We are a start-up that supplies teaching equipment for university robotics courses, and our first customers start classes this autumn.
We need passive walking legs: legs with knees that walk down a ramp without a motor, for students to launch, film and tune.

1. From a hand launch it walks down a flat ramp of 6 to 7 degrees. No motor, battery or control.
2. Students film it from the side and measure the motion there, so it must not sway or fall sideways.
3. Steps must be long enough to measure, at least 80 mm. After a clumsy launch the legs must not spread into a step of more than 150 mm.
4. It runs between ramp rails 150 mm apart and under a camera frame 250 mm above the ramp. No part may touch either at any point of the stride.
5. Mass no more than 300 g, since students catch it by hand at the end of the ramp.
6. It must stand a landing of 30 N on a single foot.
7. A lecturer must be able to trim the swing of the legs in steps of 1 g or less, with hex keys and a small spanner.
8. A damaged leg must come off for repair with hand tools.
9. It is used indoors on smooth painted board. The feet must not slip on it or scratch it.
10. We need 40 a year, the first ten within eight weeks of order.
11. Aim for €600 each, assembled, with any tooling paid off in the first year.

The designer's answer:

## What the ramp pays for

I take 250 g and a leg of 182 mm from hip to sole. With the legs 34 degrees apart, a step is 2 × 182 × sin 17° = 106 mm. At 6 degrees gravity gives 0.25 × 9.81 × 0.106 × sin 6° = 27 mJ a step. Friction, heel strike and knee strike must all live on that.

The worst load is 30 N on one heel. In a normal landing the heel lies 26 mm ahead of the knee, so the knee sees 30 × 26 = 780 N mm.

## Choices that shape the walker

| Question | Options | Outcome |
|---|---|---|
| Sideways balance | Two legs with wide feet; four legs in two pairs | Two legs rock and turn at each step, which spoils a side view. Two pairs, inner and outer, each act as one leg |
| Holding the knee straight | Latch; foot ahead of the knee | A latch must be released every step. With the foot ahead, the ground presses the knee into its stop |
| Keeping the outer shanks in step | Tube between them; linkage over the hip | A tube would lie across the path of the inner legs |
| Hip bearing | Plain, 12 mm; ball | Half the weight turning through 68 degrees on a plain bearing would cost 1.25 N × 0.2 × 6 mm × 1.19 rad = 1.8 mJ, 7% of a step. Ball wins |
| Leg bars | Steel; aluminium | Eight steel bars add about 57 g and pass 300 g |
| Joint blocks | Moulded; printed | 16 kinds at even €2,000 a mould is €800 a walker in year one. Printed wins |

## Getting the toe past the ramp

The thigh is 88 mm and the shank 94 mm. The toe reaches 48 mm ahead, so the leg first grows as it folds: hip to toe is 186 mm straight, 191 at 26 degrees, 183 at 60 and 174 at 75. The knee must therefore fold early, while the thigh still trails. The sole rises 3 degrees to the toe to help. Inner knees fold to 104 degrees, outer ones to 75.

## A knee that lands straight

Each knee is a half lap. A horn on the lower tongue meets a tooth on the upper block, on a plane slanted 35 degrees. The slant gives an arm of 6.5 mm inside an 11 mm block, so the stop carries 780 / 6.5 = 120 N. Combined with the 30 N at the foot, that puts 97 N on the pin.

A 2 mm pad of FKM damping rubber takes the strike first. A plastic land bears only 2.5 degrees past straight. It measures about 2 × 3 mm, so 120 N gives 20 MPa, even if the pad carried nothing. At full spread, with the heel 32 mm ahead, it is 30 × 32 / 6.5 = 148 N and 25 MPa.

The stainless pin runs in acetal bushes: one in each inner knee, which its twin keeps square, and two in a row in each outer knee. There, 0.05 mm of play over 8 mm lets the shank cock by 0.4 degrees.

## Keeping the pairs together

The inner thighs are joined by two spacers, the inner shanks by a spacer and a tie plate. The outer thighs are joined by two 5 mm tubes, held in V-shaped yokes ahead of and behind the hip. These tubes also meet the inner thighs at 39 and 42 degrees, so they limit the stride with straight knees: 2 × 186 × sin 21° = 133 mm.

Each outer lower knee carries a cross lever. Two rods, 88 mm between pins, join it to a rocker on the shaft's end; the pins lie 18 mm from the axis. Both rockers sit on the shaft's square, so the outer shanks fold together. If a knee passed its whole 780 N mm through one rod, that rod would carry 44 N. At 75 degrees of fold the rods' arm has shrunk to 18 × cos 70° = 6.2 mm, so a web on the lever block ends the fold there, short of dead centre.

## A hip shaft that turns with the knees

The shaft turns inside all four hubs. Each hub holds a 12 × 18 × 4 mm ball bearing, with an acetal insert pressed through it. The 12 mm bore is needed because the 7 mm square measures 9.9 mm across its corners. The shaft is 6.95 mm square. A lug in its middle places the inner pair and the rockers place the outer pair, each with 0.2 mm of float so that no bearing is pinched.

## Making 40 a year

| Pieces | Material | Process, and what it asks |
|---|---|---|
| Hubs, covers, knees, feet, yokes, rockers, collars | ABS | Filament printed; working fits are bored, milled or reamed afterwards |
| Leg bars, tie plate | Aluminium 5052-H32, 1 mm, black anodised | Laser cut, bars bent; one 10 mm hole pitch in all the bars |
| Hip shaft | Aluminium 6061-T6 | Milled from flat bar, lug included |
| Spacers | Aluminium 6063-T6 | Stock slotted profile, sawn, faced to 33 mm, tapped |
| Bushes, hub inserts | Acetal | Turned; inserts broached |
| Knee pins, rod pins, rods | Stainless 303 | Turned |
| Crossbars, spring hook | Stainless 304 | Tube cut to length; wire bent |
| Rod eyes | PA6 | Milled and tapped |
| Knee pads; soles | FKM; EPDM | Cut from sheet, glued |

Bearings, screws, nuts and washers are bought. The trim weights are sixteen aluminium M5 nuts of 0.42 g, stacked in threes on the outer shanks and in twos on the inner. Each rod also carries a collar as a spare spring anchor; no spring is fitted. There are no cables.

## Building and repairing

1. Each inner thigh goes onto the shaft before its spacer screws are tightened, so the shaft lines up the bearings. The inner shanks are joined the same way on their knee pins.
2. Each outer leg is built whole on the bench, where a key reaches the rod pins. The crossbars are glued into the left yoke, then the left leg slides on and the right leg follows.
3. If one outer knee stops first, half a turn of an eye changes its rod by 0.25 mm. Threadlocker then fixes rods and pins in the eyes.

To remove an outer leg, take out its rocker screw and yoke screw and draw the leg off with its rocker. The yoke stays on the crossbars.

## Check against the brief

1. **6 to 7 degree ramp:** to be tested. The gait depends on how little the pads rebound, and I expect little margin below 6 degrees.
2. **No sway:** to be tested. The inner soles span only 27 mm, the narrowest stance.
3. **Step:** the 150 mm limit is met with straight knees, at 133 mm. It is missed if a clumsy launch bends the trailing knee, which sets that toe further back: at full spread, a bend of 26 degrees gives about 170 mm. The crossbars must move closer to the inner thighs. To hold that case to 150 mm they must stop the legs at about 35 degrees, barely past the 34 of the gait, so both the gait and launches with a deeper bend must then be tested. The 80 mm minimum is to be tested; I expect about 106 mm.
4. **Room:** height met, rails to be tested. Width is 126 mm over the outermost collar screw, which leaves 12 mm on each side for drifting off line. Height is at most 186 + 25 = 211 mm, with a rocker upright.
5. **Mass:** estimated at 253 g, to be weighed. Fully solid prints would bring it near 290 g.
6. **30 N on one foot:** to be tested, since the strength of printed layers round the pin seat varies, and a landing at full spread puts the heel 32 mm ahead of the knee and loads it by a quarter more.
7. **Trim:** met on all four shanks, 0.42 g a nut. On the inner shanks the tie screws enter from behind, where a key reaches their heads, and the weights and lock nuts lie in front. The other way round, a spanner couldn't reach the lock nuts between spacer and foot. Bar, tie plate, two weights and lock nut take 1 + 1 + 8 + 4 = 14 mm of a 16 mm screw; an 8 mm screw would have only 2 mm to spare for a 4 mm weight. How many nuts the gait bears at 6 degrees must be tested.
8. **Leg removal:** to be tested. The rocker is a press fit and must be drawn off, and an inner leg comes off only once the glued frame of yokes and crossbars round it has been freed. With both outer legs off, that frame tips down over the inner feet: it measures 56 by 37 mm inside, and the inner pair is 42 mm wide and, over its tie screws, 28 mm deep, with feet 12 mm thick.
9. **Grip:** to be tested. A 7 degree slope alone needs a friction coefficient of 0.12. Rubber soles protect the board.
10. **40 a year, ten in eight weeks:** no moulds stand in the way; delivery to be tested.
11. **€600:** not costed. Printing, stock profile and shared bar patterns serve it, but parts, machining and assembly hours have to be priced before release.

Trade-offs I accept: a pad that takes a set must be cut out and replaced, and locked rod eyes can't be readjusted.

design.py (build123d, millimetres) builds the pieces and their assembly, and ends with product, the parts list, where each made piece names the folder of its shop programs. Its other words: bodies: what moves as one, the first standing still; joins: how the copies of a body hold; joints: a tree, each at 0 in the pose drawn; after: joints that move first; holds_by: the pair that keeps a setting, or hand, or load; lifted: off the floor for this move; stops: copies that meet at the end of a range; loops: pins that close a linkage; order: each copy with the way it comes from, and how far; show: about six seconds of the product at work; bends: pressed aside as the other moves; yearly: how many are made in a year; spec: the ratings, loads, sizes and flows of such a product; balances: it walks, flies, swims or balances. Part 1 of 2:

FILE: design.py
"""Passive walking legs: a kneed walker, four legs in two pairs on one hip shaft, that walks down a ramp of 6 to 7 degrees without a motor.
The hip axis is x and the walker faces -y; its left side is +x. A leg's pieces are drawn hanging plumb, about the leg's centre line."""
from math import acos, asin, atan2, cos, degrees, hypot, radians, sin, tan

from build123d import *


# Legs
THIGH = 88  # hip axis to knee axis
SHANK = 94  # knee axis to the corner of the heel
INNER_X, OUTER_X = 11, 41  # centre lines of the thighs
SHANK_IN = 1  # the outer shanks run inboard of their thighs, so that their bars pass the upper knees
BLOCK = 11  # square section of tangs, knees and feet
HALF = BLOCK / 2
CORNER = 2  # the blocks' edge that lies in the bend of a bar
EDGE = 1.5  # rounded edges of hubs, yokes and rockers
LEAD = 0.3  # lead-in chamfers
PRESS = 0.04  # interference of a smooth, machined fit in plastic
PLAY = 0.05  # clearance of a running or sliding fit, taken off the pin or shaft
END_PLAY = 0.15  # at a thrust face of a knee or a rod pin, set by the turned length of the pin
FLOAT = 0.2  # of each pair of legs along the shaft, to either side, so that no bearing is pinched

# Angle bars
SHEET, BEND_R, FLANGE = 1, 1.5, 12
PITCH, BAR_HOLE, GAUGE = 10, 3.2, 8  # GAUGE: from the outside of the corner to a row of holes
BAR_END, BAR_END_R = 5, 2  # past the last hole; rounded corners
BAR_CUT_END = 3.5  # above the first hole of a thigh bar
THIGH_HOLES, SHANK_HOLES = 7, 6
THIGH_FIRST, SHANK_FIRST = 16, 13  # first hole below the hip axis, and below the knee axis
FACE = HALF + SHEET  # outside of a flange, from the leg's centre line
ROW = GAUGE - FACE  # a row of holes, off the centre line
THIGH_Z = [-THIGH_FIRST - k * PITCH for k in range(THIGH_HOLES)]
SHANK_Z = [-SHANK_FIRST - k * PITCH for k in range(SHANK_HOLES)]
OUTER_SHANK_Z = [SHANK_Z[0] + 2 * PITCH, SHANK_Z[0] + PITCH, *SHANK_Z]
NECK_Z = THIGH_Z[0] + BAR_CUT_END
SHANK_TOP = SHANK_Z[0] + BAR_END  # of an inner shank bar
TANG_END = 4.8  # a tang, past its last hole
M3, M3_CORE, M3_CLEAR, M3_SINK = 3, 2.5, 3.4, 4.2
PILOT, FOOT_SINK = 2.5, 3.4  # for the M3 screws that form their own thread in the printed pieces
M3_PITCH, WASHER_T = 0.5, 0.5  # washers: plain ISO 7089 M2.5 and M3, and spring washer DIN 137 as clamped flat

# Hip hubs
HUB_D, HUB_W = 25, 12.5
HUB_MID, HUB_OUT = HUB_W / 2 - HALF, HUB_W - HALF  # the drum's middle and outer face, from the leg's centre line
BEARING_BORE, BEARING_D, BEARING_W = 12, 18, 4  # ball bearing 6701
INNER_RING_D, OUTER_RING_BORE, BALL_D = 13.8, 16.4, 1.6
SEAT_D = BEARING_D - 0.05
RIB_D, RIB_W = 16.6, 1  # shoulder for the outer ring
INSERT_D, INSERT_FLANGE = 17.5, 2  # of insert and cover, inside the hub
INSERT_PROUD, INSERT_EDGE = 1.5, 0.5  # the inserts face the bare stretches of the shaft, and stand out of their hubs
RECESS_D = INSERT_D + 0.9  # the recess is left as printed, and must never rub
INSERT_NECK_D, INSERT_SPIGOT = 13.4, BEARING_W - 0.2
INSERT_SPIGOT_D = BEARING_BORE + PRESS
INSERT_SEAT = (HUB_W - BEARING_W) / 2  # from the hub's face to the bearing
INSERT_L = INSERT_PROUD + INSERT_SEAT + INSERT_SPIGOT
INSERT_MOUTH_D = 8  # lead-in at both ends of the square

# Hip shaft: a square with a slot in each face, milled from stock bar since no profile of its size is stocked
SQUARE = 7  # of the inserts: a stock broach
SHAFT, COVER_SQUARE = SQUARE - PLAY, SQUARE + 0.3
SHAFT_SLOT, SHAFT_LEAD = 1.5, 0.5  # width and depth of a slot; chamfer of the ends
LUG_L, LUG_H = 2 * (INNER_X - HALF - FLOAT), 1.5  # under the middle: the shoulder for both inner legs
M2, M2_CORE, M2_DEPTH, M2_DRILLED, M2_WASHER_T = 2, 1.6, 7, 8, 0.3
END_SCREW_AT, END_SOLID = 1.8, 10  # below the axis; the lower slot stops short of the screws

# Spacers: lengths of the 10 x 10 slotted kit profile (MakerBeam), faced to one length
SPACER, PROFILE_R, SLOT_W, SLOT_LIP, SLOT_INSIDE, SLOT_DEPTH = 10, 0.4, 3, 1, 5, 2.5
SPACER_L = 2 * (INNER_X + HALF)
SPACER_THREAD, SPACER_DRILLED = 8, 10

# Knees: a flanged pin is pressed through the upper tongue and clamps it against a washer; the lower tongue swings on the pin
LAP_GAP = 0.5  # between the two tongues, and wherever else one half of a knee passes the other
TONGUE = 6.5  # the lower tongue's top above the knee axis, and its shoulder below
TONGUE_R, TONGUE_EDGE = HALF - LAP_GAP, 0.5  # the upper tongue stays clear of an outer shank bar, and its chamfer of that bar's bend
SHOULDER = 7.5  # the upper block's shoulder, above the knee axis
OUTER_SHANK_TOP = TONGUE - LAP_GAP  # the bar never touches the stop
KNEE_PIN_D = 4
PIN_SEAT_D, PIN_SEAT = 8, 0.75  # flat-floored, for the pin's flange
PIN_FLANGE_D, PIN_FLANGE_T = PIN_SEAT_D - 0.2, PIN_SEAT + LAP_GAP / 2  # it bears on the floor only; its thrust face lies on the leg's centre line
PIN_SHANK_D, PIN_PRESS = 4.5, 0.02  # knurled, so that the pin can't turn with its screw
KNEE_SINK_D, KNEE_SINK = 6.3, 1.5
PIN_END, PIN_NIP = HALF - KNEE_SINK, 0.02  # from the leg's centre line; the washer nips the tongue by so much, then seats on the pin's end
M2_5, M2_5_PITCH, M2_5_CORE = 2.5, 0.45, 2.05
PIN_SCREW_L, PIN_TAPPED, PIN_DRILLED = 5, 5.5, 6.3
BUSH_D, BUSH_L = 6, 4  # one in an inner knee, which its twin keeps square; two in a row in an outer knee
INNER_BUSH_END, OUTER_BUSH_END = END_PLAY + BUSH_L, END_PLAY + 2 * BUSH_L  # floors of their seats, from the leg's centre line
KNEE_MOUTH_D = 5.4
KNEE_WEB_D, KNEE_WEB_T = 4.3, 1.3  # of an outer knee, between its bushes and the washer that keeps it on
KEEPER_D, KEEPER_X = 6.5, OUTER_BUSH_END + KNEE_WEB_T  # the recess for that washer, and its floor
INNER_JOURNAL, OUTER_JOURNAL = INNER_BUSH_END, KEEPER_X + END_PLAY

# Stop of the straight knee: a horn behind the lower tongue's square front meets a tooth of the upper block, first on a pad and then on a land
STOP_ANGLE, STOP_OFF = 35, 2.3  # the stop's plane slants toward the knee axis, which lengthens its arm, and passes so far above it
STOP_ARM = 6.5  # from the axis to the middle of the stop, along that plane
OVER = 2.5  # degrees past straight at which the land bears; only a hard blow gets so far
TOOTH_X, LAND_X = 5, 2.25  # the tooth's end, and that of the land beside the upper tongue, from the leg's centre line
NOTCH_R, NOTCH_END = 1, -1  # the room for the tooth, round the lower tongue: its corners, and its end just below the knee axis
PAD_L, PAD_W, PAD_T, PAD_R = 3, 2.5, 2, 0.5  # along the stop, across it, thick, and its corners
PAD_NIP = 0.15  # its squeeze at straight, which grows to 22% of its thickness before the land bears

# Feet
FOOT_T, ANKLE_ANGLE, FOREFOOT = 12, 45, 24  # FOREFOOT: from the bend to the centre of the toe
TOE_UP = 3  # the sole rises to the toe, which then clears the ramp in mid-swing
HEEL_R, INSTEP_R = 5, 2.5
FOOT_WALL = 1.8  # round the hollow of ankle and sole
ANKLE_Z = SHANK_Z[-1] - BAR_END
HEEL_Y = FOOT_T / sin(radians(ANKLE_ANGLE)) - FACE - (ANKLE_Z + SHANK) / tan(radians(ANKLE_ANGLE))
HEEL_TURN = ANKLE_ANGLE + TOE_UP
SOLE_L = FOREFOOT + (FOOT_T / 2 - HEEL_R) * tan(radians(HEEL_TURN / 2))  # its straight run
CALF_Z = -SHANK + (HALF - HEEL_Y) * tan(radians(ANKLE_ANGLE))
SOLE_T, SOLE_W, SOLE_WRAP, SOLE_TAB = 0.5, 5, 125, 2  # SOLE_WRAP: degrees round the toe; SOLE_TAB: straight past the heel

# Yokes and crossbars
YOKE_T, YOKE_CHEEK = 10, 7.5  # depth of an arm; width inboard of the leg
CROSSBAR_Y, CROSSBAR_Z = 21, -11.5
CROSSBAR_D = 5
CROSSBAR_WALL = 0.5
SOCKET_D, SOCKET = CROSSBAR_D + 0.1, 14  # flat-bottomed
DIMPLE_D, DIMPLE = 5.5, 0.4
CROSSBAR_L = 2 * (OUTER_X - HALF - YOKE_CHEEK + SOCKET)  # from floor to floor: it sets the outer legs apart

# Linkage of the outer knees
CRANK = 18  # from the hip or knee axis to a rod pin
SKEW = -5  # rockers and levers lie rear end down when the knee is straight
LINK_X = 14  # outer face of rocker and lever, from the leg's centre line
ROCKER_W, ROCKER_T, ROCKER_BOSS_D = 14.5, 6.5, 11
ROCKER_BOSS = LINK_X - ROCKER_T - HUB_OUT - FLOAT
ROCKER_SQUARE, ROCKER_EAR_D = SHAFT - PRESS, 1.5  # pressed on flush with the shaft's end; the cutter runs out into each corner
EAR_AT = hypot(SHAFT, SHAFT) / 2 - ROCKER_EAR_D / 2 + PLAY  # from the axis
RELIEF_D, RELIEF_X = 6.5, 10.5  # in the rocker's inner face, for the head of the hub screw as the knee folds past 60 degrees
LEVER_W, LEVER_T, LEVER_EDGE = 13, 4.5, 1
SHAFT_L = 2 * (OUTER_X + LINK_X)
ROD_D, ROD_HOLE = 3, 3.1
EYE_D, EYE_T, EYE_L, EYE_EDGE = 6, 5, 8, 0.5
ROD_IN, EYE_TAPPED, EYE_DRILLED = 4, 4.75, 5.5  # a rod is screwed into its eyes, M3: half a turn of one sets its length by 0.25, and adhesive then locks both
ROD_L, ROD_THREAD = THIGH - 2 * (EYE_L - ROD_IN), EYE_TAPPED
ROD_PIN_D, ROD_PIN_END = 4, 5.3  # a shoulder screw, M3, that clamps a washer to the eye and runs in rocker or lever
ROD_JOURNAL = LEVER_T + 2 * END_PLAY
UNDERCUT_D, UNDERCUT_W = 2.3, 1.1  # where its thread ends
ROD_HEAD_D, ROD_HEAD_T, ROD_RECESS_D = 5, 1.2, 5.6  # sunk in the inner face, where a key must reach it
ROD_PIN_KEY, ROD_PIN_SOCKET, ROD_PIN_DRILLED = 2, 2.2, 3
EYE_X = LINK_X + END_PLAY + WASHER_T
ROD_X = EYE_X + EYE_T / 2
COLLAR_W, COLLAR_H, COLLAR_NOSE, COLLAR_BACK, COLLAR_EDGE = 5.2, 4.6, 4.7, 2.7, 0.5
COLLAR_LOW, COLLAR_HIGH = 66, 24.5  # below the rocker's pin, on the front and on the rear rod
COLLAR_TURNED = 90  # the left front collar, turned out from straight ahead
M1_6, M1_6_CLEAR, COLLAR_SCREW_L = 1.6, 1.7, 4
M1_6_PITCH, M1_6_AF, M1_6_NUT = 0.35, 3.2, 1  # square nut DIN 562, down in the slot in the collar's top
NUT_SLOT_AT, NUT_SLOT_PLAY = 3.5, 0.15  # from the rod's axis to the wall that the nut bears on; the nut's play in the slot
HOOK_D, HOOK_HOLE, HOOK_Z = 0.6, 0.65, -1
HOOK_IN, HOOK_OUT, HOOK_R, HOOK_ANGLE, HOOK_TIP = 1, 1, 1.5, 50, 3

# Tie plate and trim weights
TIE_L, TIE_ABOVE, TIE_BELOW, TIE_R = 31, 6.5, 5, 0.5
TICKS, TICK_PITCH, TICK_W, TICK_L, TICK_DEPTH, TICK_Z = 15, 1.6, 0.2, 2.2, 0.3, 4
WEIGHT_AF, WEIGHT_T, WEIGHTS, TIE_WEIGHTS = 8, 4, 3, 2  # nuts DIN 934 M5, three in a stack and two on a tie screw; of aluminium, since a shank with steel ones swings too late for a 6 degree ramp
M3_AF, M3_NUT, M3_LOCK_NUT = 5.5, 2.4, 4  # ISO 4032 and ISO 10511
CAP_HEAD = {1.6: (3, 1.6, 1.5), 2: (3.8, 2, 1.5), 3: (5.5, 3, 2.5)}  # ISO 4762: diameter, height and key
LOW_HEAD = (5.5, 2, 2)  # M3 with a head to DIN 7984, which the lever sweeps over
BUTTON_HEAD = (4.7, 1.4, 1.5)  # ISO 7380 M2.5

# Travel: each crossbar meets the inner thighs, and so sets the length of a step
CROSSBAR_R, CROSSBAR_ANGLE = hypot(CROSSBAR_Y, CROSSBAR_Z), degrees(atan2(CROSSBAR_Y, -CROSSBAR_Z))
STRIDE_BACK = CROSSBAR_ANGLE - degrees(asin((FACE + CROSSBAR_D / 2) / CROSSBAR_R))
STRIDE_AHEAD = CROSSBAR_ANGLE - degrees(asin((HALF + CROSSBAR_D / 2) / CROSSBAR_R))
OUTER_FOLD, WEB_REACH = 75, 13  # a web behind the lever meets the thigh this far above the knee: past the fold of walking, short of the rods' dead centre
INNER_FOLD = degrees(atan2(TONGUE, HALF) + acos(TONGUE_R / hypot(TONGUE, HALF)))  # until the lower block's shoulder meets the upper tongue


def turned(y, z, angle):
    """A point of a leg's plane after the leg has swung back by angle."""
    return y * cos(radians(angle)) - z * sin(radians(angle)), y * sin(radians(angle)) + z * cos(radians(angle))


def over_heel(depth):
    """The point that lies this deep inside both the sole and the back of the ankle, about the knee axis."""
    return Vector(HEEL_Y, -SHANK) + Vector(turned(0, depth / cos(radians(HEEL_TURN / 2)), (ANKLE_ANGLE - TOE_UP) / 2))


def on_stop(arm, above=0, over=0):
    """The point so far along the plane of a knee's stop, and so far above that plane, about the knee axis, with the knee so many degrees past straight."""
    return Vector(turned(-arm, STOP_OFF + above, -STOP_ANGLE - over))


HEEL_CENTRE, FOOT_BEND, INSTEP = over_heel(HEEL_R), over_heel(FOOT_T / 2), over_heel(FOOT_T)
TOE_CENTRE = FOOT_BEND + Vector(turned(-FOREFOOT, 0, -TOE_UP))

STRIDE = 34
HEEL = (HEEL_CENTRE.X, HEEL_CENTRE.Y - THIGH)
_toe = turned(TOE_CENTRE.X, TOE_CENTRE.Y - THIGH, STRIDE)
_dy, _dz = _toe[0] - HEEL[0], _toe[1] - HEEL[1]
INNER_LEAN = degrees(asin((FOOT_T / 2 - HEEL_R) / hypot(_dy, _dz)) - atan2(_dz, _dy))
OUTER_LEAN = INNER_LEAN + STRIDE
HIP_Z = HEEL_R + SOLE_T - turned(*HEEL, INNER_LEAN)[1]


def across(x, way=1):
    """The plane across the hip axis at x, facing +x or -x; on the first, a sketch's axes are y and z."""
    return Plane((x, 0, 0), x_dir=(0, way, 0), z_dir=(way, 0, 0))


def side_holes(x, heights, way=1):
    """Places on the face at x, behind the holes of a bar's side flange."""
    return [Plane((x, ROW, z), x_dir=(0, way, 0), z_dir=(way, 0, 0)) for z in heights]


def rim_edges(part):
    """The edges round a part's two faces that look along x."""
    faces = part.faces().filter_by(Axis.X).sort_by(Axis.X)
    return faces[0].outer_wire().edges() + faces[-1].outer_wire().edges()


def other_hand(piece):
    with BuildPart() as mirrored:
        add(piece)
        mirror(about=Plane.YZ, mode=Mode.REPLACE)
    return mirrored.part


def tang(top, bottom, x=0, flange=1):
    """The square stem that lies in the corner of a bar, whose side flange is toward +x or -x."""
    with BuildPart() as stem:
        with BuildSketch(Plane.XY.offset(bottom)) as section:
            with Locations((x, 0)):
                Rectangle(BLOCK, BLOCK)
            fillet(section.vertices().sort_by_distance((x + flange * HALF, -HALF, 0))[0], CORNER)
        extrude(amount=top - bottom)
    return stem.part


def angle_bar(heights, top, round_top):
    """Flanges at +x and -y of the leg's centre line, with a hole in each at these heights."""
    bottom = heights[-1] - BAR_END
    with BuildPart() as bar:
        with BuildSketch(Plane.XY.offset(bottom)) as section:
            with Locations((FACE, -FACE)):
                Rectangle(FLANGE, FLANGE, align=(Align.MAX, Align.MIN))
            fillet(section.vertices().sort_by_distance((FACE, -FACE, 0))[0], BEND_R + SHEET)
            with Locations((HALF, -HALF)):
                Rectangle(FLANGE, FLANGE, align=(Align.MAX, Align.MIN), mode=Mode.SUBTRACT)
            fillet(section.vertices().sort_by_distance((HALF, -HALF, 0))[0], BEND_R)
        extrude(amount=top - bottom)
        corners = bar.edges().filter_by(lambda e: abs(e.length - SHEET) < 0.01).group_by(Axis.Z)
        fillet(corners[0] + corners[-1] if round_top else corners[0], BAR_END_R)
        with Locations(*side_holes(FACE, heights), *[Plane((-ROW, -FACE, z), z_dir=(0, -1, 0)) for z in heights]):
            Hole(BAR_HOLE / 2, SHEET)
    return bar.part


def make_inner_thigh_bar():
    return angle_bar(THIGH_Z, NECK_Z, round_top=False)


def make_outer_thigh_bar():
    return angle_bar(THIGH_Z, NECK_Z, round_top=True)


def make_inner_shank_bar():
    return angle_bar(SHANK_Z, SHANK_TOP, round_top=False)


def make_outer_shank_bar():
    """Runs on up over the front of the knee, and is cut off through a hole."""
    return angle_bar(OUTER_SHANK_Z, OUTER_SHANK_TOP, round_top=False)


def make_tie_plate():
    """Lies flat, its ticks upward."""
    with BuildPart() as plate:
        with BuildSketch():
            with Locations((0, (TIE_ABOVE - TIE_BELOW) / 2)):
                RectangleRounded(TIE_L, TIE_ABOVE + TIE_BELOW, TIE_R)
            with GridLocations(INNER_X - ROW, 0, 3, 1):
                Circle(BAR_HOLE / 2, mode=Mode.SUBTRACT)
        extrude(amount=SHEET)
        with BuildSketch(Plane.XY.offset(SHEET)):
            with Locations((0, TICK_Z)), GridLocations(TICK_PITCH, 0, TICKS, 1):
                Rectangle(TICK_W, TICK_L)
        extrude(amount=-TICK_DEPTH, mode=Mode.SUBTRACT)
    return plate.part


def hub(pilots, clear, mouth):
    """A left hub, about the hip axis: drum, neck on the end of the bar, and tang. The bearing goes in from the side mouth, where the hub's thrust comes from."""
    with BuildPart() as part:
        with BuildSketch(across(-HALF)) as outline:
            with Locations(Rot(0, 0, -90)):
                Circle(HUB_D / 2)
            with Locations((-FACE, NECK_Z - 1)):
                Rectangle(FACE + HALF, HUB_D / 2, align=(Align.MIN, Align.MIN))
            fillet(outline.vertices().filter_by_position(Axis.Y, NECK_Z, 0), 1)
        extrude(amount=HUB_W)
        fillet(rim_edges(part).filter_by(lambda e: e.center().Z > NECK_Z - 0.9), EDGE)
        split(bisect_by=Plane.XY.offset(NECK_Z))
        add(tang(NECK_Z, THIGH_Z[1] - TANG_END))
        # From the mouth: the recess for the cover, a lead-in, the bearing seat, a rib, and the recess for the insert
        face, ring = HUB_W / 2, BEARING_W / 2
        bore = [(face, 0), (face, RECESS_D), (ring + 2 * LEAD, RECESS_D), (ring, SEAT_D), (-ring, SEAT_D), (-ring, RIB_D),
                (-ring - RIB_W, RIB_D), (-ring - RIB_W - (RECESS_D - RIB_D) / 2, RECESS_D), (-face, RECESS_D), (-face, 0)]
        with BuildSketch(Plane.XY):
            Polygon(*[(HUB_MID + mouth * along, d / 2) for along, d in bore], align=None)
        revolve(axis=Axis.X, mode=Mode.SUBTRACT)
        with Locations(*side_holes(-HALF, pilots, -1)):
            CounterSinkHole(PILOT / 2, M3_SINK / 2, BLOCK, 90)
        for place in side_holes(HALF, clear):
            with Locations(place):
                Hole(M3_CLEAR / 2, BLOCK)
    return part.part


def make_left_inner_hub():
    return hub(THIGH_Z[:2], [], mouth=-1)


def make_right_inner_hub():
    return other_hand(make_left_inner_hub())


def make_left_outer_hub():
    return hub(THIGH_Z[:1], THIGH_Z[1:2], mouth=1)


def make_right_outer_hub():
    return other_hand(make_left_outer_hub())


def make_hub_insert():
    """Pressed through a bearing's inner ring, and slides on the square shaft; the face that shows is at z = 0."""
    flange, shoulder = INSERT_PROUD + INSERT_FLANGE, INSERT_PROUD + INSERT_SEAT
    with BuildPart() as insert:
        with BuildSketch(Plane.XZ):
            Polygon((0, 0), (INSERT_D / 2, 0), (INSERT_D / 2, flange), (INSERT_NECK_D / 2, flange), (INSERT_NECK_D / 2, shoulder),
                    (INSERT_SPIGOT_D / 2, shoulder), (INSERT_SPIGOT_D / 2, INSERT_L), (0, INSERT_L), align=None)
        revolve(axis=Axis.Z)
        rims = insert.edges().filter_by(GeomType.CIRCLE).sort_by(Axis.Z)
        chamfer(rims[-1], LEAD)
        fillet(insert.edges().filter_by(GeomType.CIRCLE).sort_by(Axis.Z)[0], INSERT_EDGE)
        with Locations(Plane.XY.offset(INSERT_L), Plane.YX):
            CounterSinkHole(SQUARE / 2 - LEAD, INSERT_MOUTH_D / 2, INSERT_L, 90)
        with BuildSketch():
            Rectangle(SQUARE, SQUARE)
        extrude(amount=INSERT_L, mode=Mode.SUBTRACT)
    return insert.part


def make_hub_cover():
    """Loose on the shaft. Closes a hub's mouth, and carries the thrust from the lug or a rocker to the inner ring; the face that shows is at z = 0."""
    with BuildPart() as cover:
        Cylinder(INSERT_D / 2, INSERT_FLANGE, align=(Align.CENTER, Align.CENTER, Align.MIN))
        Cylinder(INSERT_NECK_D / 2, INSERT_SEAT, align=(Align.CENTER, Align.CENTER, Align.MIN))
        with BuildSketch():
            Rectangle(COVER_SQUARE, COVER_SQUARE)
        extrude(amount=INSERT_SEAT, mode=Mode.SUBTRACT)
        ends = cover.faces().sort_by(Axis.Z)
        chamfer([*ends[0].edges(), *ends[-1].inner_wires()[0].edges()], LEAD)
    return cover.part


def make_hip_shaft():
    with BuildPart() as shaft:
        Box(SHAFT_L, SHAFT, SHAFT)
        chamfer(rim_edges(shaft), SHAFT_LEAD)
        with Locations((0, 0, -SHAFT / 2)):
            Box(LUG_L, SHAFT, LUG_H, align=(Align.CENTER, Align.CENTER, Align.MAX))
        with BuildSketch(Plane.YZ):
            with PolarLocations((SHAFT - SHAFT_SLOT) / 2, 3, angular_range=270):
                Rectangle(SHAFT_SLOT, SHAFT_SLOT)
        extrude(amount=SHAFT_L / 2, both=True, mode=Mode.SUBTRACT)
        with BuildSketch(Plane.XY.offset(SHAFT_SLOT - SHAFT / 2)):
            SlotOverall(SHAFT_L - 2 * END_SOLID, SHAFT_SLOT)
        extrude(amount=-SHAFT_SLOT - LUG_H, mode=Mode.SUBTRACT)
        with Locations(*[across(way * SHAFT_L / 2, way).shift_origin((way * SHAFT_L / 2, 0, -END_SCREW_AT)) for way in (1, -1)]):
            Hole(M2 / 2, M2_DEPTH)
            Hole(M2_CORE / 2, M2_DRILLED)
    return shaft.part


def spacer_section():
    with BuildSketch() as section:
        RectangleRounded(SPACER, SPACER, PROFILE_R)
        slope = (SLOT_INSIDE - SLOT_W) / 2
        half = [(0, SLOT_W / 2), (-SLOT_LIP, SLOT_W / 2), (-SLOT_LIP, SLOT_INSIDE / 2), (slope - SLOT_DEPTH, SLOT_INSIDE / 2), (-SLOT_DEPTH, SLOT_W / 2)]
        with PolarLocations(SPACER / 2, 4):
            Polygon(*half, *[(u, -v) for u, v in half[::-1]], align=None, mode=Mode.SUBTRACT)
    return section.sketch


def make_spacer():
    with BuildPart() as spacer:
        with BuildSketch(Plane.YZ):
            add(spacer_section())
        extrude(amount=SPACER_L / 2, both=True)
        with Locations(*[across(way * SPACER_L / 2, way) for way in (1, -1)]):
            Hole(M3 / 2, SPACER_THREAD)
            Hole(M3_CORE / 2, SPACER_DRILLED)
    return spacer.part


def make_left_upper_knee():
    """About the knee axis. Its tongue lies inboard and is round below; the tooth of the stop hangs from its shoulder and braces the tongue."""
    heights = [z + THIGH for z in THIGH_Z[-2:]]
    tip = on_stop(STOP_ARM - PAD_L / 2, over=OVER)
    with BuildPart() as knee:
        with BuildSketch(across(-HALF)):
            Rectangle(2 * TONGUE_R, SHOULDER, align=(Align.CENTER, Align.MIN))
            Circle(TONGUE_R)
        extrude(amount=HALF - LAP_GAP / 2)
        chamfer(knee.faces().sort_by(Axis.X)[0].edges().sort_by(Axis.Z)[:-1], TONGUE_EDGE)
        add(tang(heights[0] + TANG_END, SHOULDER))
        # The tooth's back runs square to the radius of its tip, so it clears the lower tongue at every fold
        with BuildSketch(across(-LAP_GAP / 2)):
            Polygon(tip, (tip.X - (SHOULDER - tip.Y) * tip.Y / tip.X, SHOULDER), (-HALF, SHOULDER), (-HALF, tip.Y + (HALF + tip.X) * tan(radians(STOP_ANGLE + OVER))), align=None)
        extrude(amount=TOOTH_X + LAP_GAP / 2)
        with BuildSketch(across(LAND_X)), Locations(on_stop(STOP_ARM, PAD_T - PAD_NIP)):  # the step that the pad lies in
            Rectangle(BLOCK, 2 * PAD_T, rotation=-STOP_ANGLE, align=(Align.CENTER, Align.MAX))
        extrude(amount=HALF, mode=Mode.SUBTRACT)
        with Locations(across(-LAP_GAP / 2)):
            Hole(PIN_SEAT_D / 2, PIN_SEAT)
        with Locations(across(-PIN_FLANGE_T)):
            CounterSinkHole(PIN_SHANK_D / 2, PIN_SHANK_D / 2 + LEAD / 2, HALF, 90)
        with Locations(across(-HALF, -1)):
            Hole(KNEE_SINK_D / 2, KNEE_SINK - PIN_NIP)
        with Locations(*side_holes(-HALF, heights, -1)):
            CounterSinkHole(PILOT / 2, M3_SINK / 2, BLOCK, 90)
    return knee.part


def make_right_upper_knee():
    return other_hand(make_left_upper_knee())


def make_knee_pad():
    """Cut from damping rubber of 70 Shore A, with a rebound resilience of a tenth or less. The face at z = PAD_T is glued to the tooth."""
    with BuildPart() as pad:
        with BuildSketch():
            RectangleRounded(PAD_W, PAD_L, PAD_R)
        extrude(amount=PAD_T)
    return pad.part


def stop_notch():
    """The room for the tooth in a lower tongue: it leaves the horn in front and a cheek outboard, which hide it."""
    with BuildPart() as notch:
        with BuildSketch(across(0)) as outline:
            Polygon(on_stop(BLOCK), on_stop(0), (0, NOTCH_END), (BLOCK, NOTCH_END), (BLOCK, BLOCK), align=None)
            Circle(TONGUE_R, mode=Mode.SUBTRACT)
            fillet(outline.vertices().sort_by_distance((0, 0, 0))[:2], NOTCH_R)
        extrude(amount=TOOTH_X + LAP_GAP)
    return notch.part


def lower_knee_block(x=0, flange=1, flush=False):
    """About the knee axis. Its tongue lies outboard: square in front to stop the knee at straight, round behind to let it fold.
    flush: its head sits on the end of the bar, even with the bar's outside."""
    with BuildPart() as knee:
        add(tang(TONGUE, SHANK_Z[1] - TANG_END, x, flange))
        if flush:
            with BuildSketch(Plane.XY.offset(SHANK_TOP)), Locations((FACE, -FACE)):
                Rectangle(FLANGE, FLANGE, align=(Align.MAX, Align.MIN))
            extrude(amount=TONGUE - SHANK_TOP)
        with BuildSketch(across(x - HALF)):
            with Locations((0, TONGUE - HALF)):
                Rectangle(BLOCK, BLOCK, align=(Align.MIN, Align.MIN))
                Circle(HALF, mode=Mode.SUBTRACT)
        extrude(amount=FLANGE, mode=Mode.SUBTRACT)
        with Locations((LAP_GAP / 2, 0, -TONGUE)):
            Box(BLOCK, 2 * BLOCK, 2 * BLOCK, align=(Align.MAX, Align.CENTER, Align.MIN), mode=Mode.SUBTRACT)
    return knee.part


def make_left_lower_knee():
    """Needs no keeper: the tied pair holds both upper tongues between its own."""
    with BuildPart() as knee:
        add(lower_knee_block(flush=True))
        add(stop_notch(), mode=Mode.SUBTRACT)
        with Locations(across(LAP_GAP / 2, -1)):
            CounterSinkHole(BUSH_D / 2, BUSH_D / 2 + LEAD, INNER_BUSH_END - LAP_GAP / 2, 90)
            Hole(KNEE_MOUTH_D / 2, FACE)
        with Locations(*side_holes(-HALF, SHANK_Z[:2], -1)):
            CounterSinkHole(PILOT / 2, M3_SINK / 2, BLOCK, 90)
    return knee.part


def make_right_lower_knee():
    return other_hand(make_left_lower_knee())


def make_left_lever_knee():
    """The lower knee of an outer leg, with the cross lever that the rods are pinned to and the web that ends its fold."""
    with BuildPart() as knee:
        with BuildSketch(across(LINK_X - LEVER_T)):
            SlotCenterToCenter(2 * CRANK, LEVER_W, rotation=SKEW)
        extrude(amount=LEVER_T)
        fillet(rim_edges(knee), LEVER_EDGE)
        with BuildSketch(across(HALF - SHANK_IN)) as boss:
            with Locations((0, TONGUE)):
                Rectangle(BLOCK, BLOCK, align=(Align.CENTER, Align.MAX))
            fillet(boss.vertices().group_by(Axis.Y)[-1].sort_by(Axis.X)[-1], HALF)
        extrude(amount=LINK_X - LEVER_T + LEVER_EDGE - HALF + SHANK_IN)
        add(lower_knee_block(-SHANK_IN, -1))
        with BuildSketch(across(LAP_GAP / 2)) as web:
            root, tip = (turned(HALF, z, -OUTER_FOLD) for z in (TONGUE, WEB_REACH))
            Polygon((HALF, TONGUE - HALF), (HALF, -TONGUE), (tip[0], -TONGUE), tip, root, align=None)
            fillet(web.vertices().group_by(Axis.X)[-1], LEVER_EDGE / 2)
        extrude(amount=LINK_X - LEVER_T - LAP_GAP / 2)
        add(stop_notch(), mode=Mode.SUBTRACT)
        with Locations(across(LAP_GAP / 2, -1)):
            CounterSinkHole(BUSH_D / 2, BUSH_D / 2 + LEAD, OUTER_BUSH_END - LAP_GAP / 2, 90)
        with Locations(across(LINK_X)):
            CounterBoreHole(KNEE_WEB_D / 2, KEEPER_D / 2, LINK_X - KEEPER_X, LINK_X)
            with PolarLocations(CRANK, 2, SKEW):
                CounterSinkHole(ROD_PIN_D / 2, ROD_PIN_D / 2 + LEAD, LEVER_T, 90)
        with Locations(*side_holes(HALF - SHANK_IN, SHANK_Z[:2])):
            Hole(M3_CLEAR / 2, BLOCK)
    return knee.part


def make_right_lever_knee():
    return other_hand(make_left_lever_knee())


def knee_pin(journal, keeper):
    """The flange's thrust face is at z = 0, the journal points to +z and the knurled shank to -z. The shank is tapped M2.5; keeper: so is the journal, and the pin is drilled through."""
    with BuildPart() as pin:
        Cylinder(PIN_FLANGE_D / 2, PIN_FLANGE_T, align=(Align.CENTER, Align.CENTER, Align.MAX))
        Cylinder((PIN_SHANK_D + PIN_PRESS) / 2, PIN_END, align=(Align.CENTER, Align.CENTER, Align.MAX))
        Cylinder((KNEE_PIN_D - PLAY) / 2, journal, align=(Align.CENTER, Align.CENTER, Align.MIN))
        rims = pin.edges().filter_by(GeomType.CIRCLE).sort_by(Axis.Z)
        chamfer([rims[0], rims[-1]], LEAD)
        with Locations(Plane.YX.offset(PIN_END), *[Plane.XY.offset(journal)] * keeper):
            Hole(M2_5 / 2, PIN_TAPPED)
            Hole(M2_5_CORE / 2, PIN_END + journal if keeper else PIN_DRILLED)
    return pin.part


def make_inner_knee_pin():
    return knee_pin(INNER_JOURNAL, keeper=False)


def make_outer_knee_pin():
    return knee_pin(OUTER_JOURNAL, keeper=True)


def make_knee_bush():
    """Its end at z = 0 is the thrust face for the pin's flange."""
    with BuildPart() as bush:
        with BuildSketch():
            Circle((BUSH_D + PRESS) / 2)
        extrude(amount=BUSH_L)
        chamfer(bush.edges().sort_by(Axis.Z)[-1], LEAD)
        with Locations((0, 0, BUSH_L)):
            Hole(KNEE_PIN_D / 2)
    return bush.part


def make_foot():
    """About the knee axis: a tang, a slanted ankle and a straight sole with a round toe."""
    sole_end, tip, toe_top = (TOE_CENTRE + Vector(turned(0, -FOOT_T / 2, -TOE_UP - angle)) for angle in (0, 90, 180))
    with BuildPart() as foot:
        with BuildSketch(across(-HALF)) as outline:
            with BuildLine():
                back = FilletPolyline((HALF, ANKLE_Z), (HALF, CALF_Z), (HEEL_Y, -SHANK), sole_end, radius=HEEL_R)
                toe = ThreePointArc(back @ 1, tip, toe_top)
                front = FilletPolyline(toe @ 1, INSTEP, (-FACE + BLOCK / 2, ANKLE_Z + BLOCK / 2), radius=INSTEP_R)
                Polyline(front @ 1, (HALF, ANKLE_Z + BLOCK / 2), back @ 0)
            make_face()
        extrude(amount=BLOCK)
        fillet(rim_edges(foot).filter_by(lambda e: e.center().Z < ANKLE_Z + BLOCK / 2 - 0.1), EDGE)
        split(bisect_by=Plane.XY.offset(ANKLE_Z), keep=Keep.BOTTOM)
        with BuildPart(mode=Mode.SUBTRACT) as hollow:
            with BuildSketch(Plane.YZ):
                for end in (TOE_CENTRE, Vector(-FOOT_WALL, FOOT_BEND.Y - (FOOT_BEND.X + FOOT_WALL) * tan(radians(ANKLE_ANGLE)))):
                    SlotCenterPoint((FOOT_BEND + end) / 2, end, FOOT_T - 2 * FOOT_WALL)
            extrude(amount=HALF - FOOT_WALL, both=True)
            chamfer(hollow.faces().sort_by(Axis.X)[-1].edges(), FOOT_WALL)  # shortens the span of its roof as it is printed
        with BuildSketch(Plane.XY.offset(ANKLE_Z)) as section:
            Rectangle(BLOCK, BLOCK)
            fillet(section.vertices().group_by(Axis.Y)[-1], EDGE)
            fillet(section.vertices().group_by(Axis.Y)[0], CORNER)
        extrude(amount=SHANK_Z[-2] + TANG_END - ANKLE_Z)
        with Locations(*side_holes(HALF, SHANK_Z[-2:]), *side_holes(-HALF, SHANK_Z[-2:], -1)):
            CounterSinkHole(PILOT / 2, FOOT_SINK / 2, BLOCK, 90)
    return foot.part


def make_sole_strip():
    """Runs from the front of the toe, under the sole and round the heel, whose centre is the origin."""
    def run(off):
        round_toe = CenterArc((-SOLE_L, FOOT_T / 2 - HEEL_R), FOOT_T / 2 + off, -90 - SOLE_WRAP, SOLE_WRAP)
        round_heel = CenterArc((0, 0), HEEL_R + off, -90, HEEL_TURN)
        Line(round_toe @ 1, round_heel @ 0)
        return round_toe @ 0, PolarLine(round_heel @ 1, SOLE_TAB, HEEL_TURN) @ 1

    with BuildPart() as strip:
        with BuildSketch(Plane.YZ):
            with BuildLine():
                for inner_end, outer_end in zip(run(0), run(SOLE_T)):
                    Line(inner_end, outer_end)
            make_face()
        extrude(amount=SOLE_W / 2, both=True)
    return strip.part


def make_left_yoke():
    """A V that straddles the top of an outer thigh and holds both crossbars."""
    apex, inboard = (0, THIGH_Z[1]), -HALF - YOKE_CHEEK
    with BuildPart() as yoke:
        with BuildSketch(across(inboard)) as outline:
            for way in (1, -1):
                SlotCenterPoint((way * CROSSBAR_Y / 2, (CROSSBAR_Z + apex[1]) / 2), apex, YOKE_T)
            fillet(outline.vertices().sort_by_distance((0, 0, 0))[0], 2)
        extrude(amount=FACE - inboard)
        fillet(rim_edges(yoke), EDGE)
        with Locations((-HALF, -FACE, apex[1])):
            Box(2 * FLANGE, FLANGE + 0.2, 2 * YOKE_T + BLOCK, align=(Align.MIN, Align.MIN, Align.CENTER), mode=Mode.SUBTRACT)
        with Locations(across(inboard, -1)), Locations((CROSSBAR_Y, CROSSBAR_Z), (-CROSSBAR_Y, CROSSBAR_Z)):
            CounterSinkHole(SOCKET_D / 2, SOCKET_D / 2 + LEAD, SOCKET, 90)
        with Locations(across(FACE)), Locations((-CROSSBAR_Y, CROSSBAR_Z)):
            Hole(DIMPLE_D / 2, DIMPLE)
        with Locations(*side_holes(-HALF, [apex[1]])):
            CounterSinkHole(PILOT / 2, PILOT / 2 + LEAD, YOKE_CHEEK, 90)
    return yoke.part


def make_right_yoke():
    return other_hand(make_left_yoke())


def make_crossbar():
    with BuildPart() as bar:
        Cylinder(CROSSBAR_D / 2, CROSSBAR_L)
        chamfer(bar.edges().filter_by(GeomType.CIRCLE), LEAD)
        Hole(CROSSBAR_D / 2 - CROSSBAR_WALL)
    return bar.part


def make_rocker():
    """On the end of the shaft, its outer face at x = 0. It has a relief in both arms, so that one piece serves both sides."""
    last, before = (turned(ROW, THIGH_Z[0], short - OUTER_FOLD - SKEW) for short in (0, 15))  # the path of the screw's head
    with BuildPart() as rocker:
        with BuildSketch(across(0)):
            SlotCenterToCenter(2 * CRANK, ROCKER_W)
        extrude(amount=-ROCKER_T)
        fillet(rim_edges(rocker), EDGE)
        with BuildSketch(across(-ROCKER_T)):
            Circle(ROCKER_BOSS_D / 2)
        extrude(amount=-ROCKER_BOSS)
        with Locations(across(-ROCKER_T - ROCKER_BOSS, -1)):
            CounterSinkHole(ROCKER_SQUARE / 2 - LEAD, INSERT_MOUTH_D / 2, LINK_X, 90)
        with BuildSketch(across(0)):
            Rectangle(ROCKER_SQUARE, ROCKER_SQUARE)
            with PolarLocations(EAR_AT, 4, 45):
                Circle(ROCKER_EAR_D / 2)
        extrude(amount=-LINK_X, mode=Mode.SUBTRACT)
        with BuildSketch(across(RELIEF_X - LINK_X)):
            for way in (1, -1):
                SlotCenterPoint((way * before[0], before[1]), (way * last[0], last[1]), RELIEF_D)
        extrude(amount=-ROCKER_T, mode=Mode.SUBTRACT)
        with Locations(across(-ROCKER_T, -1)), GridLocations(2 * CRANK, 0, 2, 1):
            CounterBoreHole(ROD_PIN_D / 2, ROD_RECESS_D / 2, ROCKER_T - LEVER_T)
        with Locations(across(0)), GridLocations(2 * CRANK, 0, 2, 1):
            CounterSinkHole(ROD_PIN_D / 2, ROD_PIN_D / 2 + LEAD, LEVER_T, 90)
    return rocker.part


def make_link_rod():
    """Both ends have a right-hand M3 thread, locked in the eyes with a cyanoacrylate threadlocker, so that the rod can't turn its collar into the linkage."""
    with BuildPart() as rod:
        Cylinder(ROD_D / 2, ROD_L)
        chamfer(rod.edges().filter_by(GeomType.CIRCLE), LEAD)
    return rod.part


def make_rod_eye():
    """Of nylon, which takes the threadlocker. Its pivot is the x axis, its inner face is at x = 0, and the rod leaves toward -z.
    Both holes are tapped M3; that of the pivot goes right through"""
    with BuildPart() as eye:
        with BuildSketch(across(0)):
            Circle(EYE_D / 2)
            Rectangle(EYE_D, EYE_L, align=(Align.CENTER, Align.MAX))
        extrude(amount=EYE_T)
        fillet(rim_edges(eye).filter_by(lambda e: e.center().Z > 0.1 - EYE_L), EYE_EDGE)
        with Locations(across(EYE_T), across(0, -1)):
            CounterSinkHole(M3 / 2, M3_CLEAR / 2, EYE_T, 90)
        with Locations(Plane((EYE_T / 2, 0, -EYE_L), z_dir=(0, 0, -1))):
            Hole(M3 / 2, EYE_TAPPED)
            Hole(M3_CORE / 2, EYE_DRILLED)
    return eye.part


def make_rod_pin():
    """The shoulder is at z = 0, and the thread points to +z."""
    top = -ROD_JOURNAL - ROD_HEAD_T
    with BuildPart() as pin:
        with BuildSketch(Plane.XZ):
            Polygon((0, top), (ROD_HEAD_D / 2, top), (ROD_HEAD_D / 2, -ROD_JOURNAL), ((ROD_PIN_D - PLAY) / 2, -ROD_JOURNAL), ((ROD_PIN_D - PLAY) / 2, 0),
                    (UNDERCUT_D / 2, 0), (UNDERCUT_D / 2, UNDERCUT_W), (M3 / 2, UNDERCUT_W), (M3 / 2, ROD_PIN_END), (0, ROD_PIN_END), align=None)
        revolve(axis=Axis.Z)
        chamfer(pin.edges().filter_by(GeomType.CIRCLE).sort_by(Axis.Z)[-1], LEAD)
        with BuildSketch(Plane.XY.offset(top)):
            RegularPolygon(ROD_PIN_KEY / 2, 6, major_radius=False)
        extrude(amount=ROD_PIN_SOCKET, mode=Mode.SUBTRACT)
        with Locations(Plane.YX.offset(-top)):
            Hole(ROD_PIN_KEY / 2 - 0.025, ROD_PIN_DRILLED)
    return pin.part


def make_collar():
    """On a rod along z. Its screw enters from -y, through a nut in a slot, and clamps it. It is a spare anchor for a spring, which is not fitted; a wire hook can be set in its back."""
    with BuildPart() as collar:
        with BuildSketch() as outline:
            with Locations((0, COLLAR_BACK)):
                Rectangle(COLLAR_W, COLLAR_NOSE + COLLAR_BACK, align=(Align.CENTER, Align.MAX))
            fillet(outline.vertices().group_by(Axis.Y)[-1], COLLAR_EDGE)
            fillet(outline.vertices().group_by(Axis.Y)[0], 2 * COLLAR_EDGE)
            Circle(ROD_HOLE / 2, mode=Mode.SUBTRACT)
        extrude(amount=COLLAR_H / 2, both=True)
        with BuildSketch(Plane.XZ.offset(NUT_SLOT_AT)), Locations((0, -M1_6_AF / 2)):
            Rectangle(M1_6_AF + NUT_SLOT_PLAY, COLLAR_H, align=(Align.CENTER, Align.MIN))
        extrude(amount=-M1_6_NUT - NUT_SLOT_PLAY, mode=Mode.SUBTRACT)
        with BuildSketch(Plane.XZ):
            Circle(M1_6_CLEAR / 2)
        extrude(amount=COLLAR_NOSE, mode=Mode.SUBTRACT)
        with BuildSketch(Plane.XZ), Locations((0, HOOK_Z)):
            Circle(HOOK_HOLE / 2)
        extrude(amount=-COLLAR_BACK, mode=Mode.SUBTRACT)
    return collar.part


def make_spring_hook():
    """Leaves the back of a collar at the origin, along +y, and turns up."""
    with BuildPart() as hook:
        with BuildLine(Plane.YZ) as path:
            stem = Line((-HOOK_IN, 0), (HOOK_OUT, 0))
            bend = CenterArc((HOOK_OUT, HOOK_R), HOOK_R, -90, HOOK_ANGLE)
            PolarLine(bend @ 1, HOOK_TIP, HOOK_ANGLE)
        with BuildSketch(Plane.XZ.offset(HOOK_IN)):
            Circle(HOOK_D / 2)
        sweep(path=path.wire())
    return hook.part


# Bought parts
def make_bearing_inner_ring():
    with BuildPart() as ring:
        with BuildSketch():
            Circle(INNER_RING_D / 2)
            Circle(BEARING_BORE / 2, mode=Mode.SUBTRACT)
        extrude(amount=BEARING_W / 2, both=True)
        Torus((BEARING_BORE + BEARING_D) / 4, BALL_D / 2 + 0.01, mode=Mode.SUBTRACT)
    return ring.part


def make_bearing_outer_ring():
    with BuildPart() as ring:
        with BuildSketch():
            Circle(BEARING_D / 2)
            Circle(OUTER_RING_BORE / 2, mode=Mode.SUBTRACT)
        extrude(amount=BEARING_W / 2, both=True)
        with BuildSketch():
            Circle(OUTER_RING_BORE / 2)
            Circle(INNER_RING_D / 2 + 0.03, mode=Mode.SUBTRACT)
        extrude(amount=BEARING_W / 2 - 0.3, both=True)
        Torus((BEARING_BORE + BEARING_D) / 4, BALL_D / 2)
    return ring.part


def make_cap_screw(d, length, low=False):
    head_d, head_h, key = LOW_HEAD if low else CAP_HEAD[d]
    with BuildPart() as screw:
        Cylinder(head_d / 2, head_h, align=(Align.CENTER, Align.CENTER, Align.MIN))
        Cylinder(d / 2, length, align=(Align.CENTER, Align.CENTER, Align.MAX))
        ends = screw.edges().filter_by(GeomType.CIRCLE).sort_by(Axis.Z)
        chamfer([ends[0], ends[-1]], d / 10)
        with BuildSketch(Plane.XY.offset(head_h)):
            RegularPolygon(key / 2, 6, major_radius=False)
        extrude(amount=-0.55 * head_h, mode=Mode.SUBTRACT)
    return screw.part


def make_button_screw(length):
    head_d, head_h, key = BUTTON_HEAD
    with BuildPart() as screw:
        with BuildSketch(Plane.XZ):
            with BuildLine():
                body = Polyline((key * 0.65, head_h), (0, head_h), (0, -length), (M2_5 / 2, -length), (M2_5 / 2, 0), (head_d / 2, 0), (head_d / 2, 0.2))
                RadiusArc(body @ 1, body @ 0, -head_d / 2)
            make_face()
        revolve(axis=Axis.Z)
        chamfer(screw.edges().filter_by(GeomType.CIRCLE).sort_by(Axis.Z)[0], LEAD)
        with BuildSketch(Plane.XY.offset(head_h)):
            RegularPolygon(key / 2, 6, major_radius=False)
        extrude(amount=-0.6 * head_h, mode=Mode.SUBTRACT)
    return screw.part


def make_pan_screw(length):
    """M3, with a head to ISO 7045."""
    with BuildPart() as screw:
        Cylinder(5.6 / 2, 2.4, align=(Align.CENTER, Align.CENTER, Align.MIN))
        fillet(screw.edges().sort_by(Axis.Z)[-1], 1.3)
        Cylinder(M3 / 2, length, align=(Align.CENTER, Align.CENTER, Align.MAX))
        with BuildSketch(Plane.XY.offset(2.4)):
            Rectangle(2.8, 0.7)
            Rectangle(0.7, 2.8)
        extrude(amount=-1.4, mode=Mode.SUBTRACT)
    return screw.part


def make_nut(d, flats, height):
    with BuildPart() as nut:
        with BuildSketch():
            RegularPolygon(flats / 2, 6, major_radius=False)
        extrude(amount=height)
        with BuildSketch(Plane.XZ):
            drop = flats / 10 * tan(radians(30))
            Polygon((d / 2, 0), (flats / 2, 0), (flats * 0.6, drop), (flats * 0.6, height - drop), (flats / 2, height), (d / 2, height), align=None)
        revolve(axis=Axis.Z, mode=Mode.INTERSECT)
    return nut.part


def make_square_nut():
    """DIN 562 M1.6."""
    with BuildPart() as nut:
        with BuildSketch():
            Rectangle(M1_6_AF, M1_6_AF)
            Circle(M1_6 / 2, mode=Mode.SUBTRACT)
        extrude(amount=M1_6_NUT)
    return nut.part


def make_lock_nut():
    """ISO 10511 M3, with its nylon insert."""
    with BuildPart() as nut:
        add(make_nut(M3, M3_AF, M3_NUT))
        with BuildSketch(Plane.XZ):
            Polygon((M3 / 2, M3_NUT), (2.6, M3_NUT), (2.6, M3_LOCK_NUT - 0.4), (2.2, M3_LOCK_NUT), (M3 / 2, M3_LOCK_NUT), align=None)
        revolve(axis=Axis.Z)
    return nut.part


def make_washer(bore, outside, thickness):
    with BuildPart() as washer:
        with BuildSketch():
            Circle(outside / 2)
            Circle(bore / 2, mode=Mode.SUBTRACT)
        extrude(amount=thickness)
    return washer.part


# Places. The legs count: inner left, inner right, outer left, outer right.
LEGS, INNER, OUTER = (0, 1, 2, 3), (0, 1), (2, 3)
SIDE = (1, -1, 1, -1)  # outboard
SHANK_SIDE = (1, -1, -1, 1)  # where the shank bar has its side flange
MOUTH = (-1, 1, 1, -1)  # where the hub takes its bearing and its cover
HIP = Pos(0, 0, HIP_Z)
INNER_PAIR, OUTER_PAIR = HIP * Rot(INNER_LEAN, 0, 0), HIP * Rot(OUTER_LEAN, 0, 0)
SHAFT_PLACE = OUTER_PAIR * Rot(SKEW, 0, 0)
HIPS = [pair * Pos(side * x, 0, 0) for pair, x in ((INNER_PAIR, INNER_X), (OUTER_PAIR, OUTER_X)) for side in (1, -1)]
KNEES = [hip * Pos(0, 0, -THIGH) for hip in HIPS]
SHANKS = [knee * Pos(-side * SHANK_IN * (leg in OUTER), 0, 0) for leg, knee, side in zip(LEGS, KNEES, SIDE)]
RODS = [(leg, way) for leg in OUTER for way in (-1, 1)]  # front, rear
FORWARD = Rot(90, 0, 0)  # turns +z to -y


def sideways(side, x, y=0, z=0):
    """A place x toward that side, with +z pointing on toward it."""
    return Pos(side * x, y, z) * Rot(0, 90 * side, 0)


def handed(side):
    """Turns a piece that looks toward +x to that side."""
    return Rot(0, 0, 90 - 90 * side)


def bar_turn(side):
    """Turns a bar so that its side flange lies toward that side."""
    return Rot(0, 0, 45 * side - 45)


SPACERS = [(HIPS, THIGH_Z[2]), (HIPS, THIGH_Z[4]), (KNEES, SHANK_Z[2])]
SPACER_SEATS = [frames[leg] * sideways(SIDE[leg], FACE, ROW, z) for leg in INNER for frames, z in SPACERS]
TIE_SEATS = [KNEES[leg] * Pos(-SIDE[leg] * ROW, -FACE, SHANK_Z[3]) * FORWARD for leg in INNER]
WEIGHT_SEATS = [SHANKS[leg] * Pos(SIDE[leg] * ROW, -FACE, z) * FORWARD for leg in OUTER for z in SHANK_Z[2:4]]

TOP_SEATS = [HIPS[leg] * sideways(SIDE[leg], FACE, ROW, THIGH_Z[0]) for leg in OUTER]
YOKE_SEATS = [HIPS[leg] * sideways(SIDE[leg], FACE, ROW, THIGH_Z[1]) for leg in OUTER]
ROD_TOPS = [HIPS[leg] * Pos(0, *turned(way * CRANK, 0, SKEW)) * handed(SIDE[leg]) for leg, way in RODS]  # +x is outboard
PIVOTS = [top * sideways(1, EYE_X - WASHER_T, 0, z) for top in ROD_TOPS for z in (0, -THIGH)]
COLLARS = [top * Pos(ROD_X, 0, -COLLAR_HIGH if way > 0 else -COLLAR_LOW) * handed(SIDE[leg]) * Rot(0, 0, turn)
           for top, (leg, way), turn in zip(ROD_TOPS, RODS, (COLLAR_TURNED, 0, 0, 0))]
HUB_MOUTHS = [SHAFT_PLACE * Pos(HIPS[leg].position.X + SIDE[leg] * HUB_MID, 0, 0) * sideways(MOUTH[leg], 0) for leg in LEGS]  # in the hub's middle, +z to its mouth
BUSHES = [(leg, END_PLAY + k * BUSH_L) for leg in LEGS for k in range(1 + (leg in OUTER))]
PIN_SEATS = [KNEES[leg] * sideways(-SIDE[leg], PIN_END) for leg in LEGS]
PADS = [KNEES[leg] * Rot(-STOP_ANGLE, 0, 0) * Pos(SIDE[leg] * (TOOTH_X - PAD_W / 2), -STOP_ARM, STOP_OFF - PAD_NIP) for leg in LEGS]
LEVER_SEATS = [SHANKS[leg] * sideways(SIDE[leg], HALF, ROW, z) for leg in OUTER for z in SHANK_Z[:2]]
KEEPER_SEATS = [KNEES[leg] * sideways(SIDE[leg], OUTER_JOURNAL) for leg in OUTER]
END_SEATS = [SHAFT_PLACE * sideways(SIDE[leg], SHAFT_L / 2, 0, -END_SCREW_AT) for leg in OUTER]
ON_WASHER = Pos(0, 0, WASHER_T)

if __name__ == "__main__":
    inner_thigh_bar, outer_thigh_bar = make_inner_thigh_bar(), make_outer_thigh_bar()
    inner_shank_bar, outer_shank_bar = make_inner_shank_bar(), make_outer_shank_bar()
    insert, cover, inner_ring, outer_ring = make_hub_insert(), make_hub_cover(), make_bearing_inner_ring(), make_bearing_outer_ring()
    left_upper_knee, right_upper_knee = make_left_upper_knee(), make_right_upper_knee()
    inner_pin, outer_pin, knee_bush, knee_pad = make_inner_knee_pin(), make_outer_knee_pin(), make_knee_bush(), make_knee_pad()
    foot, sole, spacer, crossbar, rocker = make_foot(), make_sole_strip(), make_spacer(), make_crossbar(), make_rocker()
    rod, eye, rod_pin, collar = make_link_rod(), make_rod_eye(), make_rod_pin(), make_collar()
    m3x8, m3x10, m3x12, m3x16, m3x18 = (make_cap_screw(M3, length) for length in (8, 10, 12, 16, 18))
    m2x6, m1_6x4 = make_cap_screw(M2, 6), make_cap_screw(M1_6, COLLAR_SCREW_L)
    low_m3x10, pan_m3x20, pin_screw = make_cap_screw(M3, 10, low=True), make_pan_screw(20), make_button_screw(PIN_SCREW_L)
    nut, square_nut, lock_nut, weight = make_nut(M3, M3_AF, M3_NUT), make_square_nut(), make_lock_nut(), make_nut(4.2, WEIGHT_AF, WEIGHT_T)
    washer, m2_5_washer, m2_washer = make_washer(3.2, 7, WASHER_T), make_washer(2.7, 6, WASHER_T), make_washer(2.2, 5, M2_WASHER_T)

    assembly = Compound(children=[
        HIPS[0] * make_left_inner_hub(),  # Left inner hub-1
        HIPS[1] * make_right_inner_hub(),  # Right inner hub-1
        HIPS[2] * make_left_outer_hub(),  # Left outer hub-1
        HIPS[3] * make_right_outer_hub(),  # Right outer hub-1
        SHAFT_PLACE * make_hip_shaft(),  # Hip shaft-1
        *[HIPS[leg] * sideways(SIDE[leg], HUB_MID) * outer_ring for leg in LEGS],  # Bearing outer ring
        *[HIPS[leg] * sideways(SIDE[leg], HUB_MID) * inner_ring for leg in LEGS],  # Bearing inner ring
        *[place * Pos(0, 0, -HUB_W / 2 - INSERT_PROUD) * insert for place in HUB_MOUTHS],  # Hub insert
        *[place * Pos(0, 0, HUB_W / 2) * Rot(180, 0, 0) * cover for place in HUB_MOUTHS],  # Hub cover
        *[HIPS[leg] * bar_turn(SIDE[leg]) * inner_thigh_bar for leg in INNER],  # Inner thigh bar
        *[HIPS[leg] * bar_turn(SIDE[leg]) * outer_thigh_bar for leg in OUTER],  # Outer thigh bar
        *[SHANKS[leg] * bar_turn(SHANK_SIDE[leg]) * inner_shank_bar for leg in INNER],  # Inner shank bar
        *[SHANKS[leg] * bar_turn(SHANK_SIDE[leg]) * outer_shank_bar for leg in OUTER],  # Outer shank bar
        *[KNEES[leg] * left_upper_knee for leg in (0, 2)],  # Left upper knee
        *[KNEES[leg] * right_upper_knee for leg in (1, 3)],  # Right upper knee
        KNEES[0] * make_left_lower_knee(),  # Left lower knee-1
        KNEES[1] * make_right_lower_knee(),  # Right lower knee-1
        KNEES[2] * make_left_lever_knee(),  # Left lever knee-1
        KNEES[3] * make_right_lever_knee(),  # Right lever knee-1
        *[KNEES[leg] * sideways(SIDE[leg], 0) * inner_pin for leg in INNER],  # Inner knee pin
        *[KNEES[leg] * sideways(SIDE[leg], 0) * outer_pin for leg in OUTER],  # Outer knee pin
        *[KNEES[leg] * sideways(SIDE[leg], x) * knee_bush for leg, x in BUSHES],  # Knee bush
        *[place * knee_pad for place in PADS],  # Knee pad
        *[seat * ON_WASHER * pin_screw for seat in PIN_SEATS],  # Knee pin screw
        *[seat * m2_5_washer for seat in PIN_SEATS],  # Knee pin washer
        *[seat * ON_WASHER * pin_screw for seat in KEEPER_SEATS],  # Keeper screw
        *[seat * m2_5_washer for seat in KEEPER_SEATS],  # Keeper washer
        *[SHANKS[leg] * foot for leg in LEGS],  # Foot
        *[SHANKS[leg] * Pos(0, HEEL_CENTRE.X, HEEL_CENTRE.Y) * Rot(-TOE_UP, 0, 0) * sole for leg in LEGS],  # Sole strip
        *[frames[0] * Pos(-INNER_X, ROW, z) * spacer for frames, z in SPACERS],  # Spacer
        KNEES[0] * Pos(-INNER_X, -FACE, SHANK_Z[3]) * FORWARD * make_tie_plate(),  # Tie plate-1
        HIPS[2] * make_left_yoke(),  # Left yoke-1
        HIPS[3] * make_right_yoke(),  # Right yoke-1
        *[OUTER_PAIR * sideways(1, 0, way * CROSSBAR_Y, CROSSBAR_Z) * crossbar for way in (-1, 1)],  # Crossbar
        *[SHAFT_PLACE * handed(SIDE[leg]) * Pos(OUTER_X + LINK_X, 0, 0) * rocker for leg in OUTER],  # Rocker
        *[top * Pos(ROD_X, 0, -THIGH / 2) * rod for top in ROD_TOPS],  # Link rod
        *[top * Pos(EYE_X, 0, z) * Rot(turn, 0, 0) * eye for top in ROD_TOPS for z, turn in ((0, 0), (-THIGH, 180))],  # Rod eye
        *[pivot * rod_pin for pivot in PIVOTS],  # Rod pin
        *[pivot * washer for pivot in PIVOTS],  # Rod washer
        *[place * collar for place in COLLARS],  # Collar
        *[place * FORWARD * Pos(0, 0, ROD_D / 2 + COLLAR_SCREW_L) * m1_6x4 for place in COLLARS],  # Collar screw
        *[place * FORWARD * Pos(0, 0, NUT_SLOT_AT - M1_6_NUT) * square_nut for place in COLLARS],  # Collar nut
        COLLARS[2] * Pos(0, COLLAR_BACK, HOOK_Z) * make_spring_hook(),  # Spring hook-1
        *[seat * Pos(0, 0, M2_WASHER_T) * m2x6 for seat in END_SEATS],  # Rocker screw
        *[seat * m2_washer for seat in END_SEATS],  # Rocker washer
        *[HIPS[leg] * sideways(SIDE[leg], FACE, ROW, z) * m3x12 for leg in INNER for z in THIGH_Z[:2]],  # Hub screw
        *[seat * ON_WASHER * m3x12 for seat in TOP_SEATS],  # Hub screw
        *[seat * ON_WASHER * pan_m3x20 for seat in YOKE_SEATS],  # Yoke screw
        *[HIPS[leg] * sideways(SIDE[leg], FACE, ROW, z) * m3x12 for leg in INNER for z in THIGH_Z[-2:]],  # Upper knee screw
        *[HIPS[leg] * sideways(SIDE[leg], FACE, ROW, z) * low_m3x10 for leg in OUTER for z in THIGH_Z[-2:]],  # Low head screw
        *[KNEES[leg] * sideways(SIDE[leg], FACE, ROW, z) * m3x10 for leg in INNER for z in SHANK_Z[:2]],  # Lower knee screw
        *[seat * ON_WASHER * m3x18 for seat in LEVER_SEATS],  # Lever screw
        *[seat * washer for seat in LEVER_SEATS],  # Lever washer
        *[SHANKS[leg] * sideways(-SIDE[leg], FACE, ROW, z) * lock_nut for leg in OUTER for z in SHANK_Z[:2]],  # Lever nut
        *[SHANKS[leg] * sideways(SHANK_SIDE[leg], FACE, ROW, z) * m3x10 for leg in LEGS for z in SHANK_Z[-2:]],  # Foot screw
        *[seat * ON_WASHER * m3x8 for seat in SPACER_SEATS],  # Spacer screw
        *[seat * Rot(180, 0, 0) * Pos(0, 0, SHEET) * m3x16 for seat in TIE_SEATS],  # Tie screw
        *[seat * Pos(0, 0, SHEET + TIE_WEIGHTS * WEIGHT_T) * lock_nut for seat in TIE_SEATS],  # Tie nut
        *[seat * ON_WASHER * m3x18 for seat in WEIGHT_SEATS],  # Weight screw
        *[seat * Rot(180, 0, 0) * Pos(0, 0, SHEET + k * WEIGHT_T) * Rot(0, 0, 20 * k) * weight for seat in WEIGHT_SEATS for k in range(WEIGHTS)],  # Trim weight
        *[seat * Pos(0, 0, SHEET + k * WEIGHT_T) * Rot(0, 0, 20 * k) * weight for seat in TIE_SEATS for k in range(TIE_WEIGHTS)],  # Trim weight
        *[seat * Rot(180, 0, 0) * Pos(0, 0, SHEET + WEIGHTS * WEIGHT_T) * nut for seat in WEIGHT_SEATS],  # Weight nut
        *[seat * washer for seat in SPACER_SEATS],  # Spacer washer
        *[seat * washer for seat in TOP_SEATS + YOKE_SEATS],  # Hub washer
        *[seat * washer for seat in WEIGHT_SEATS],  # Weight washer
    ])
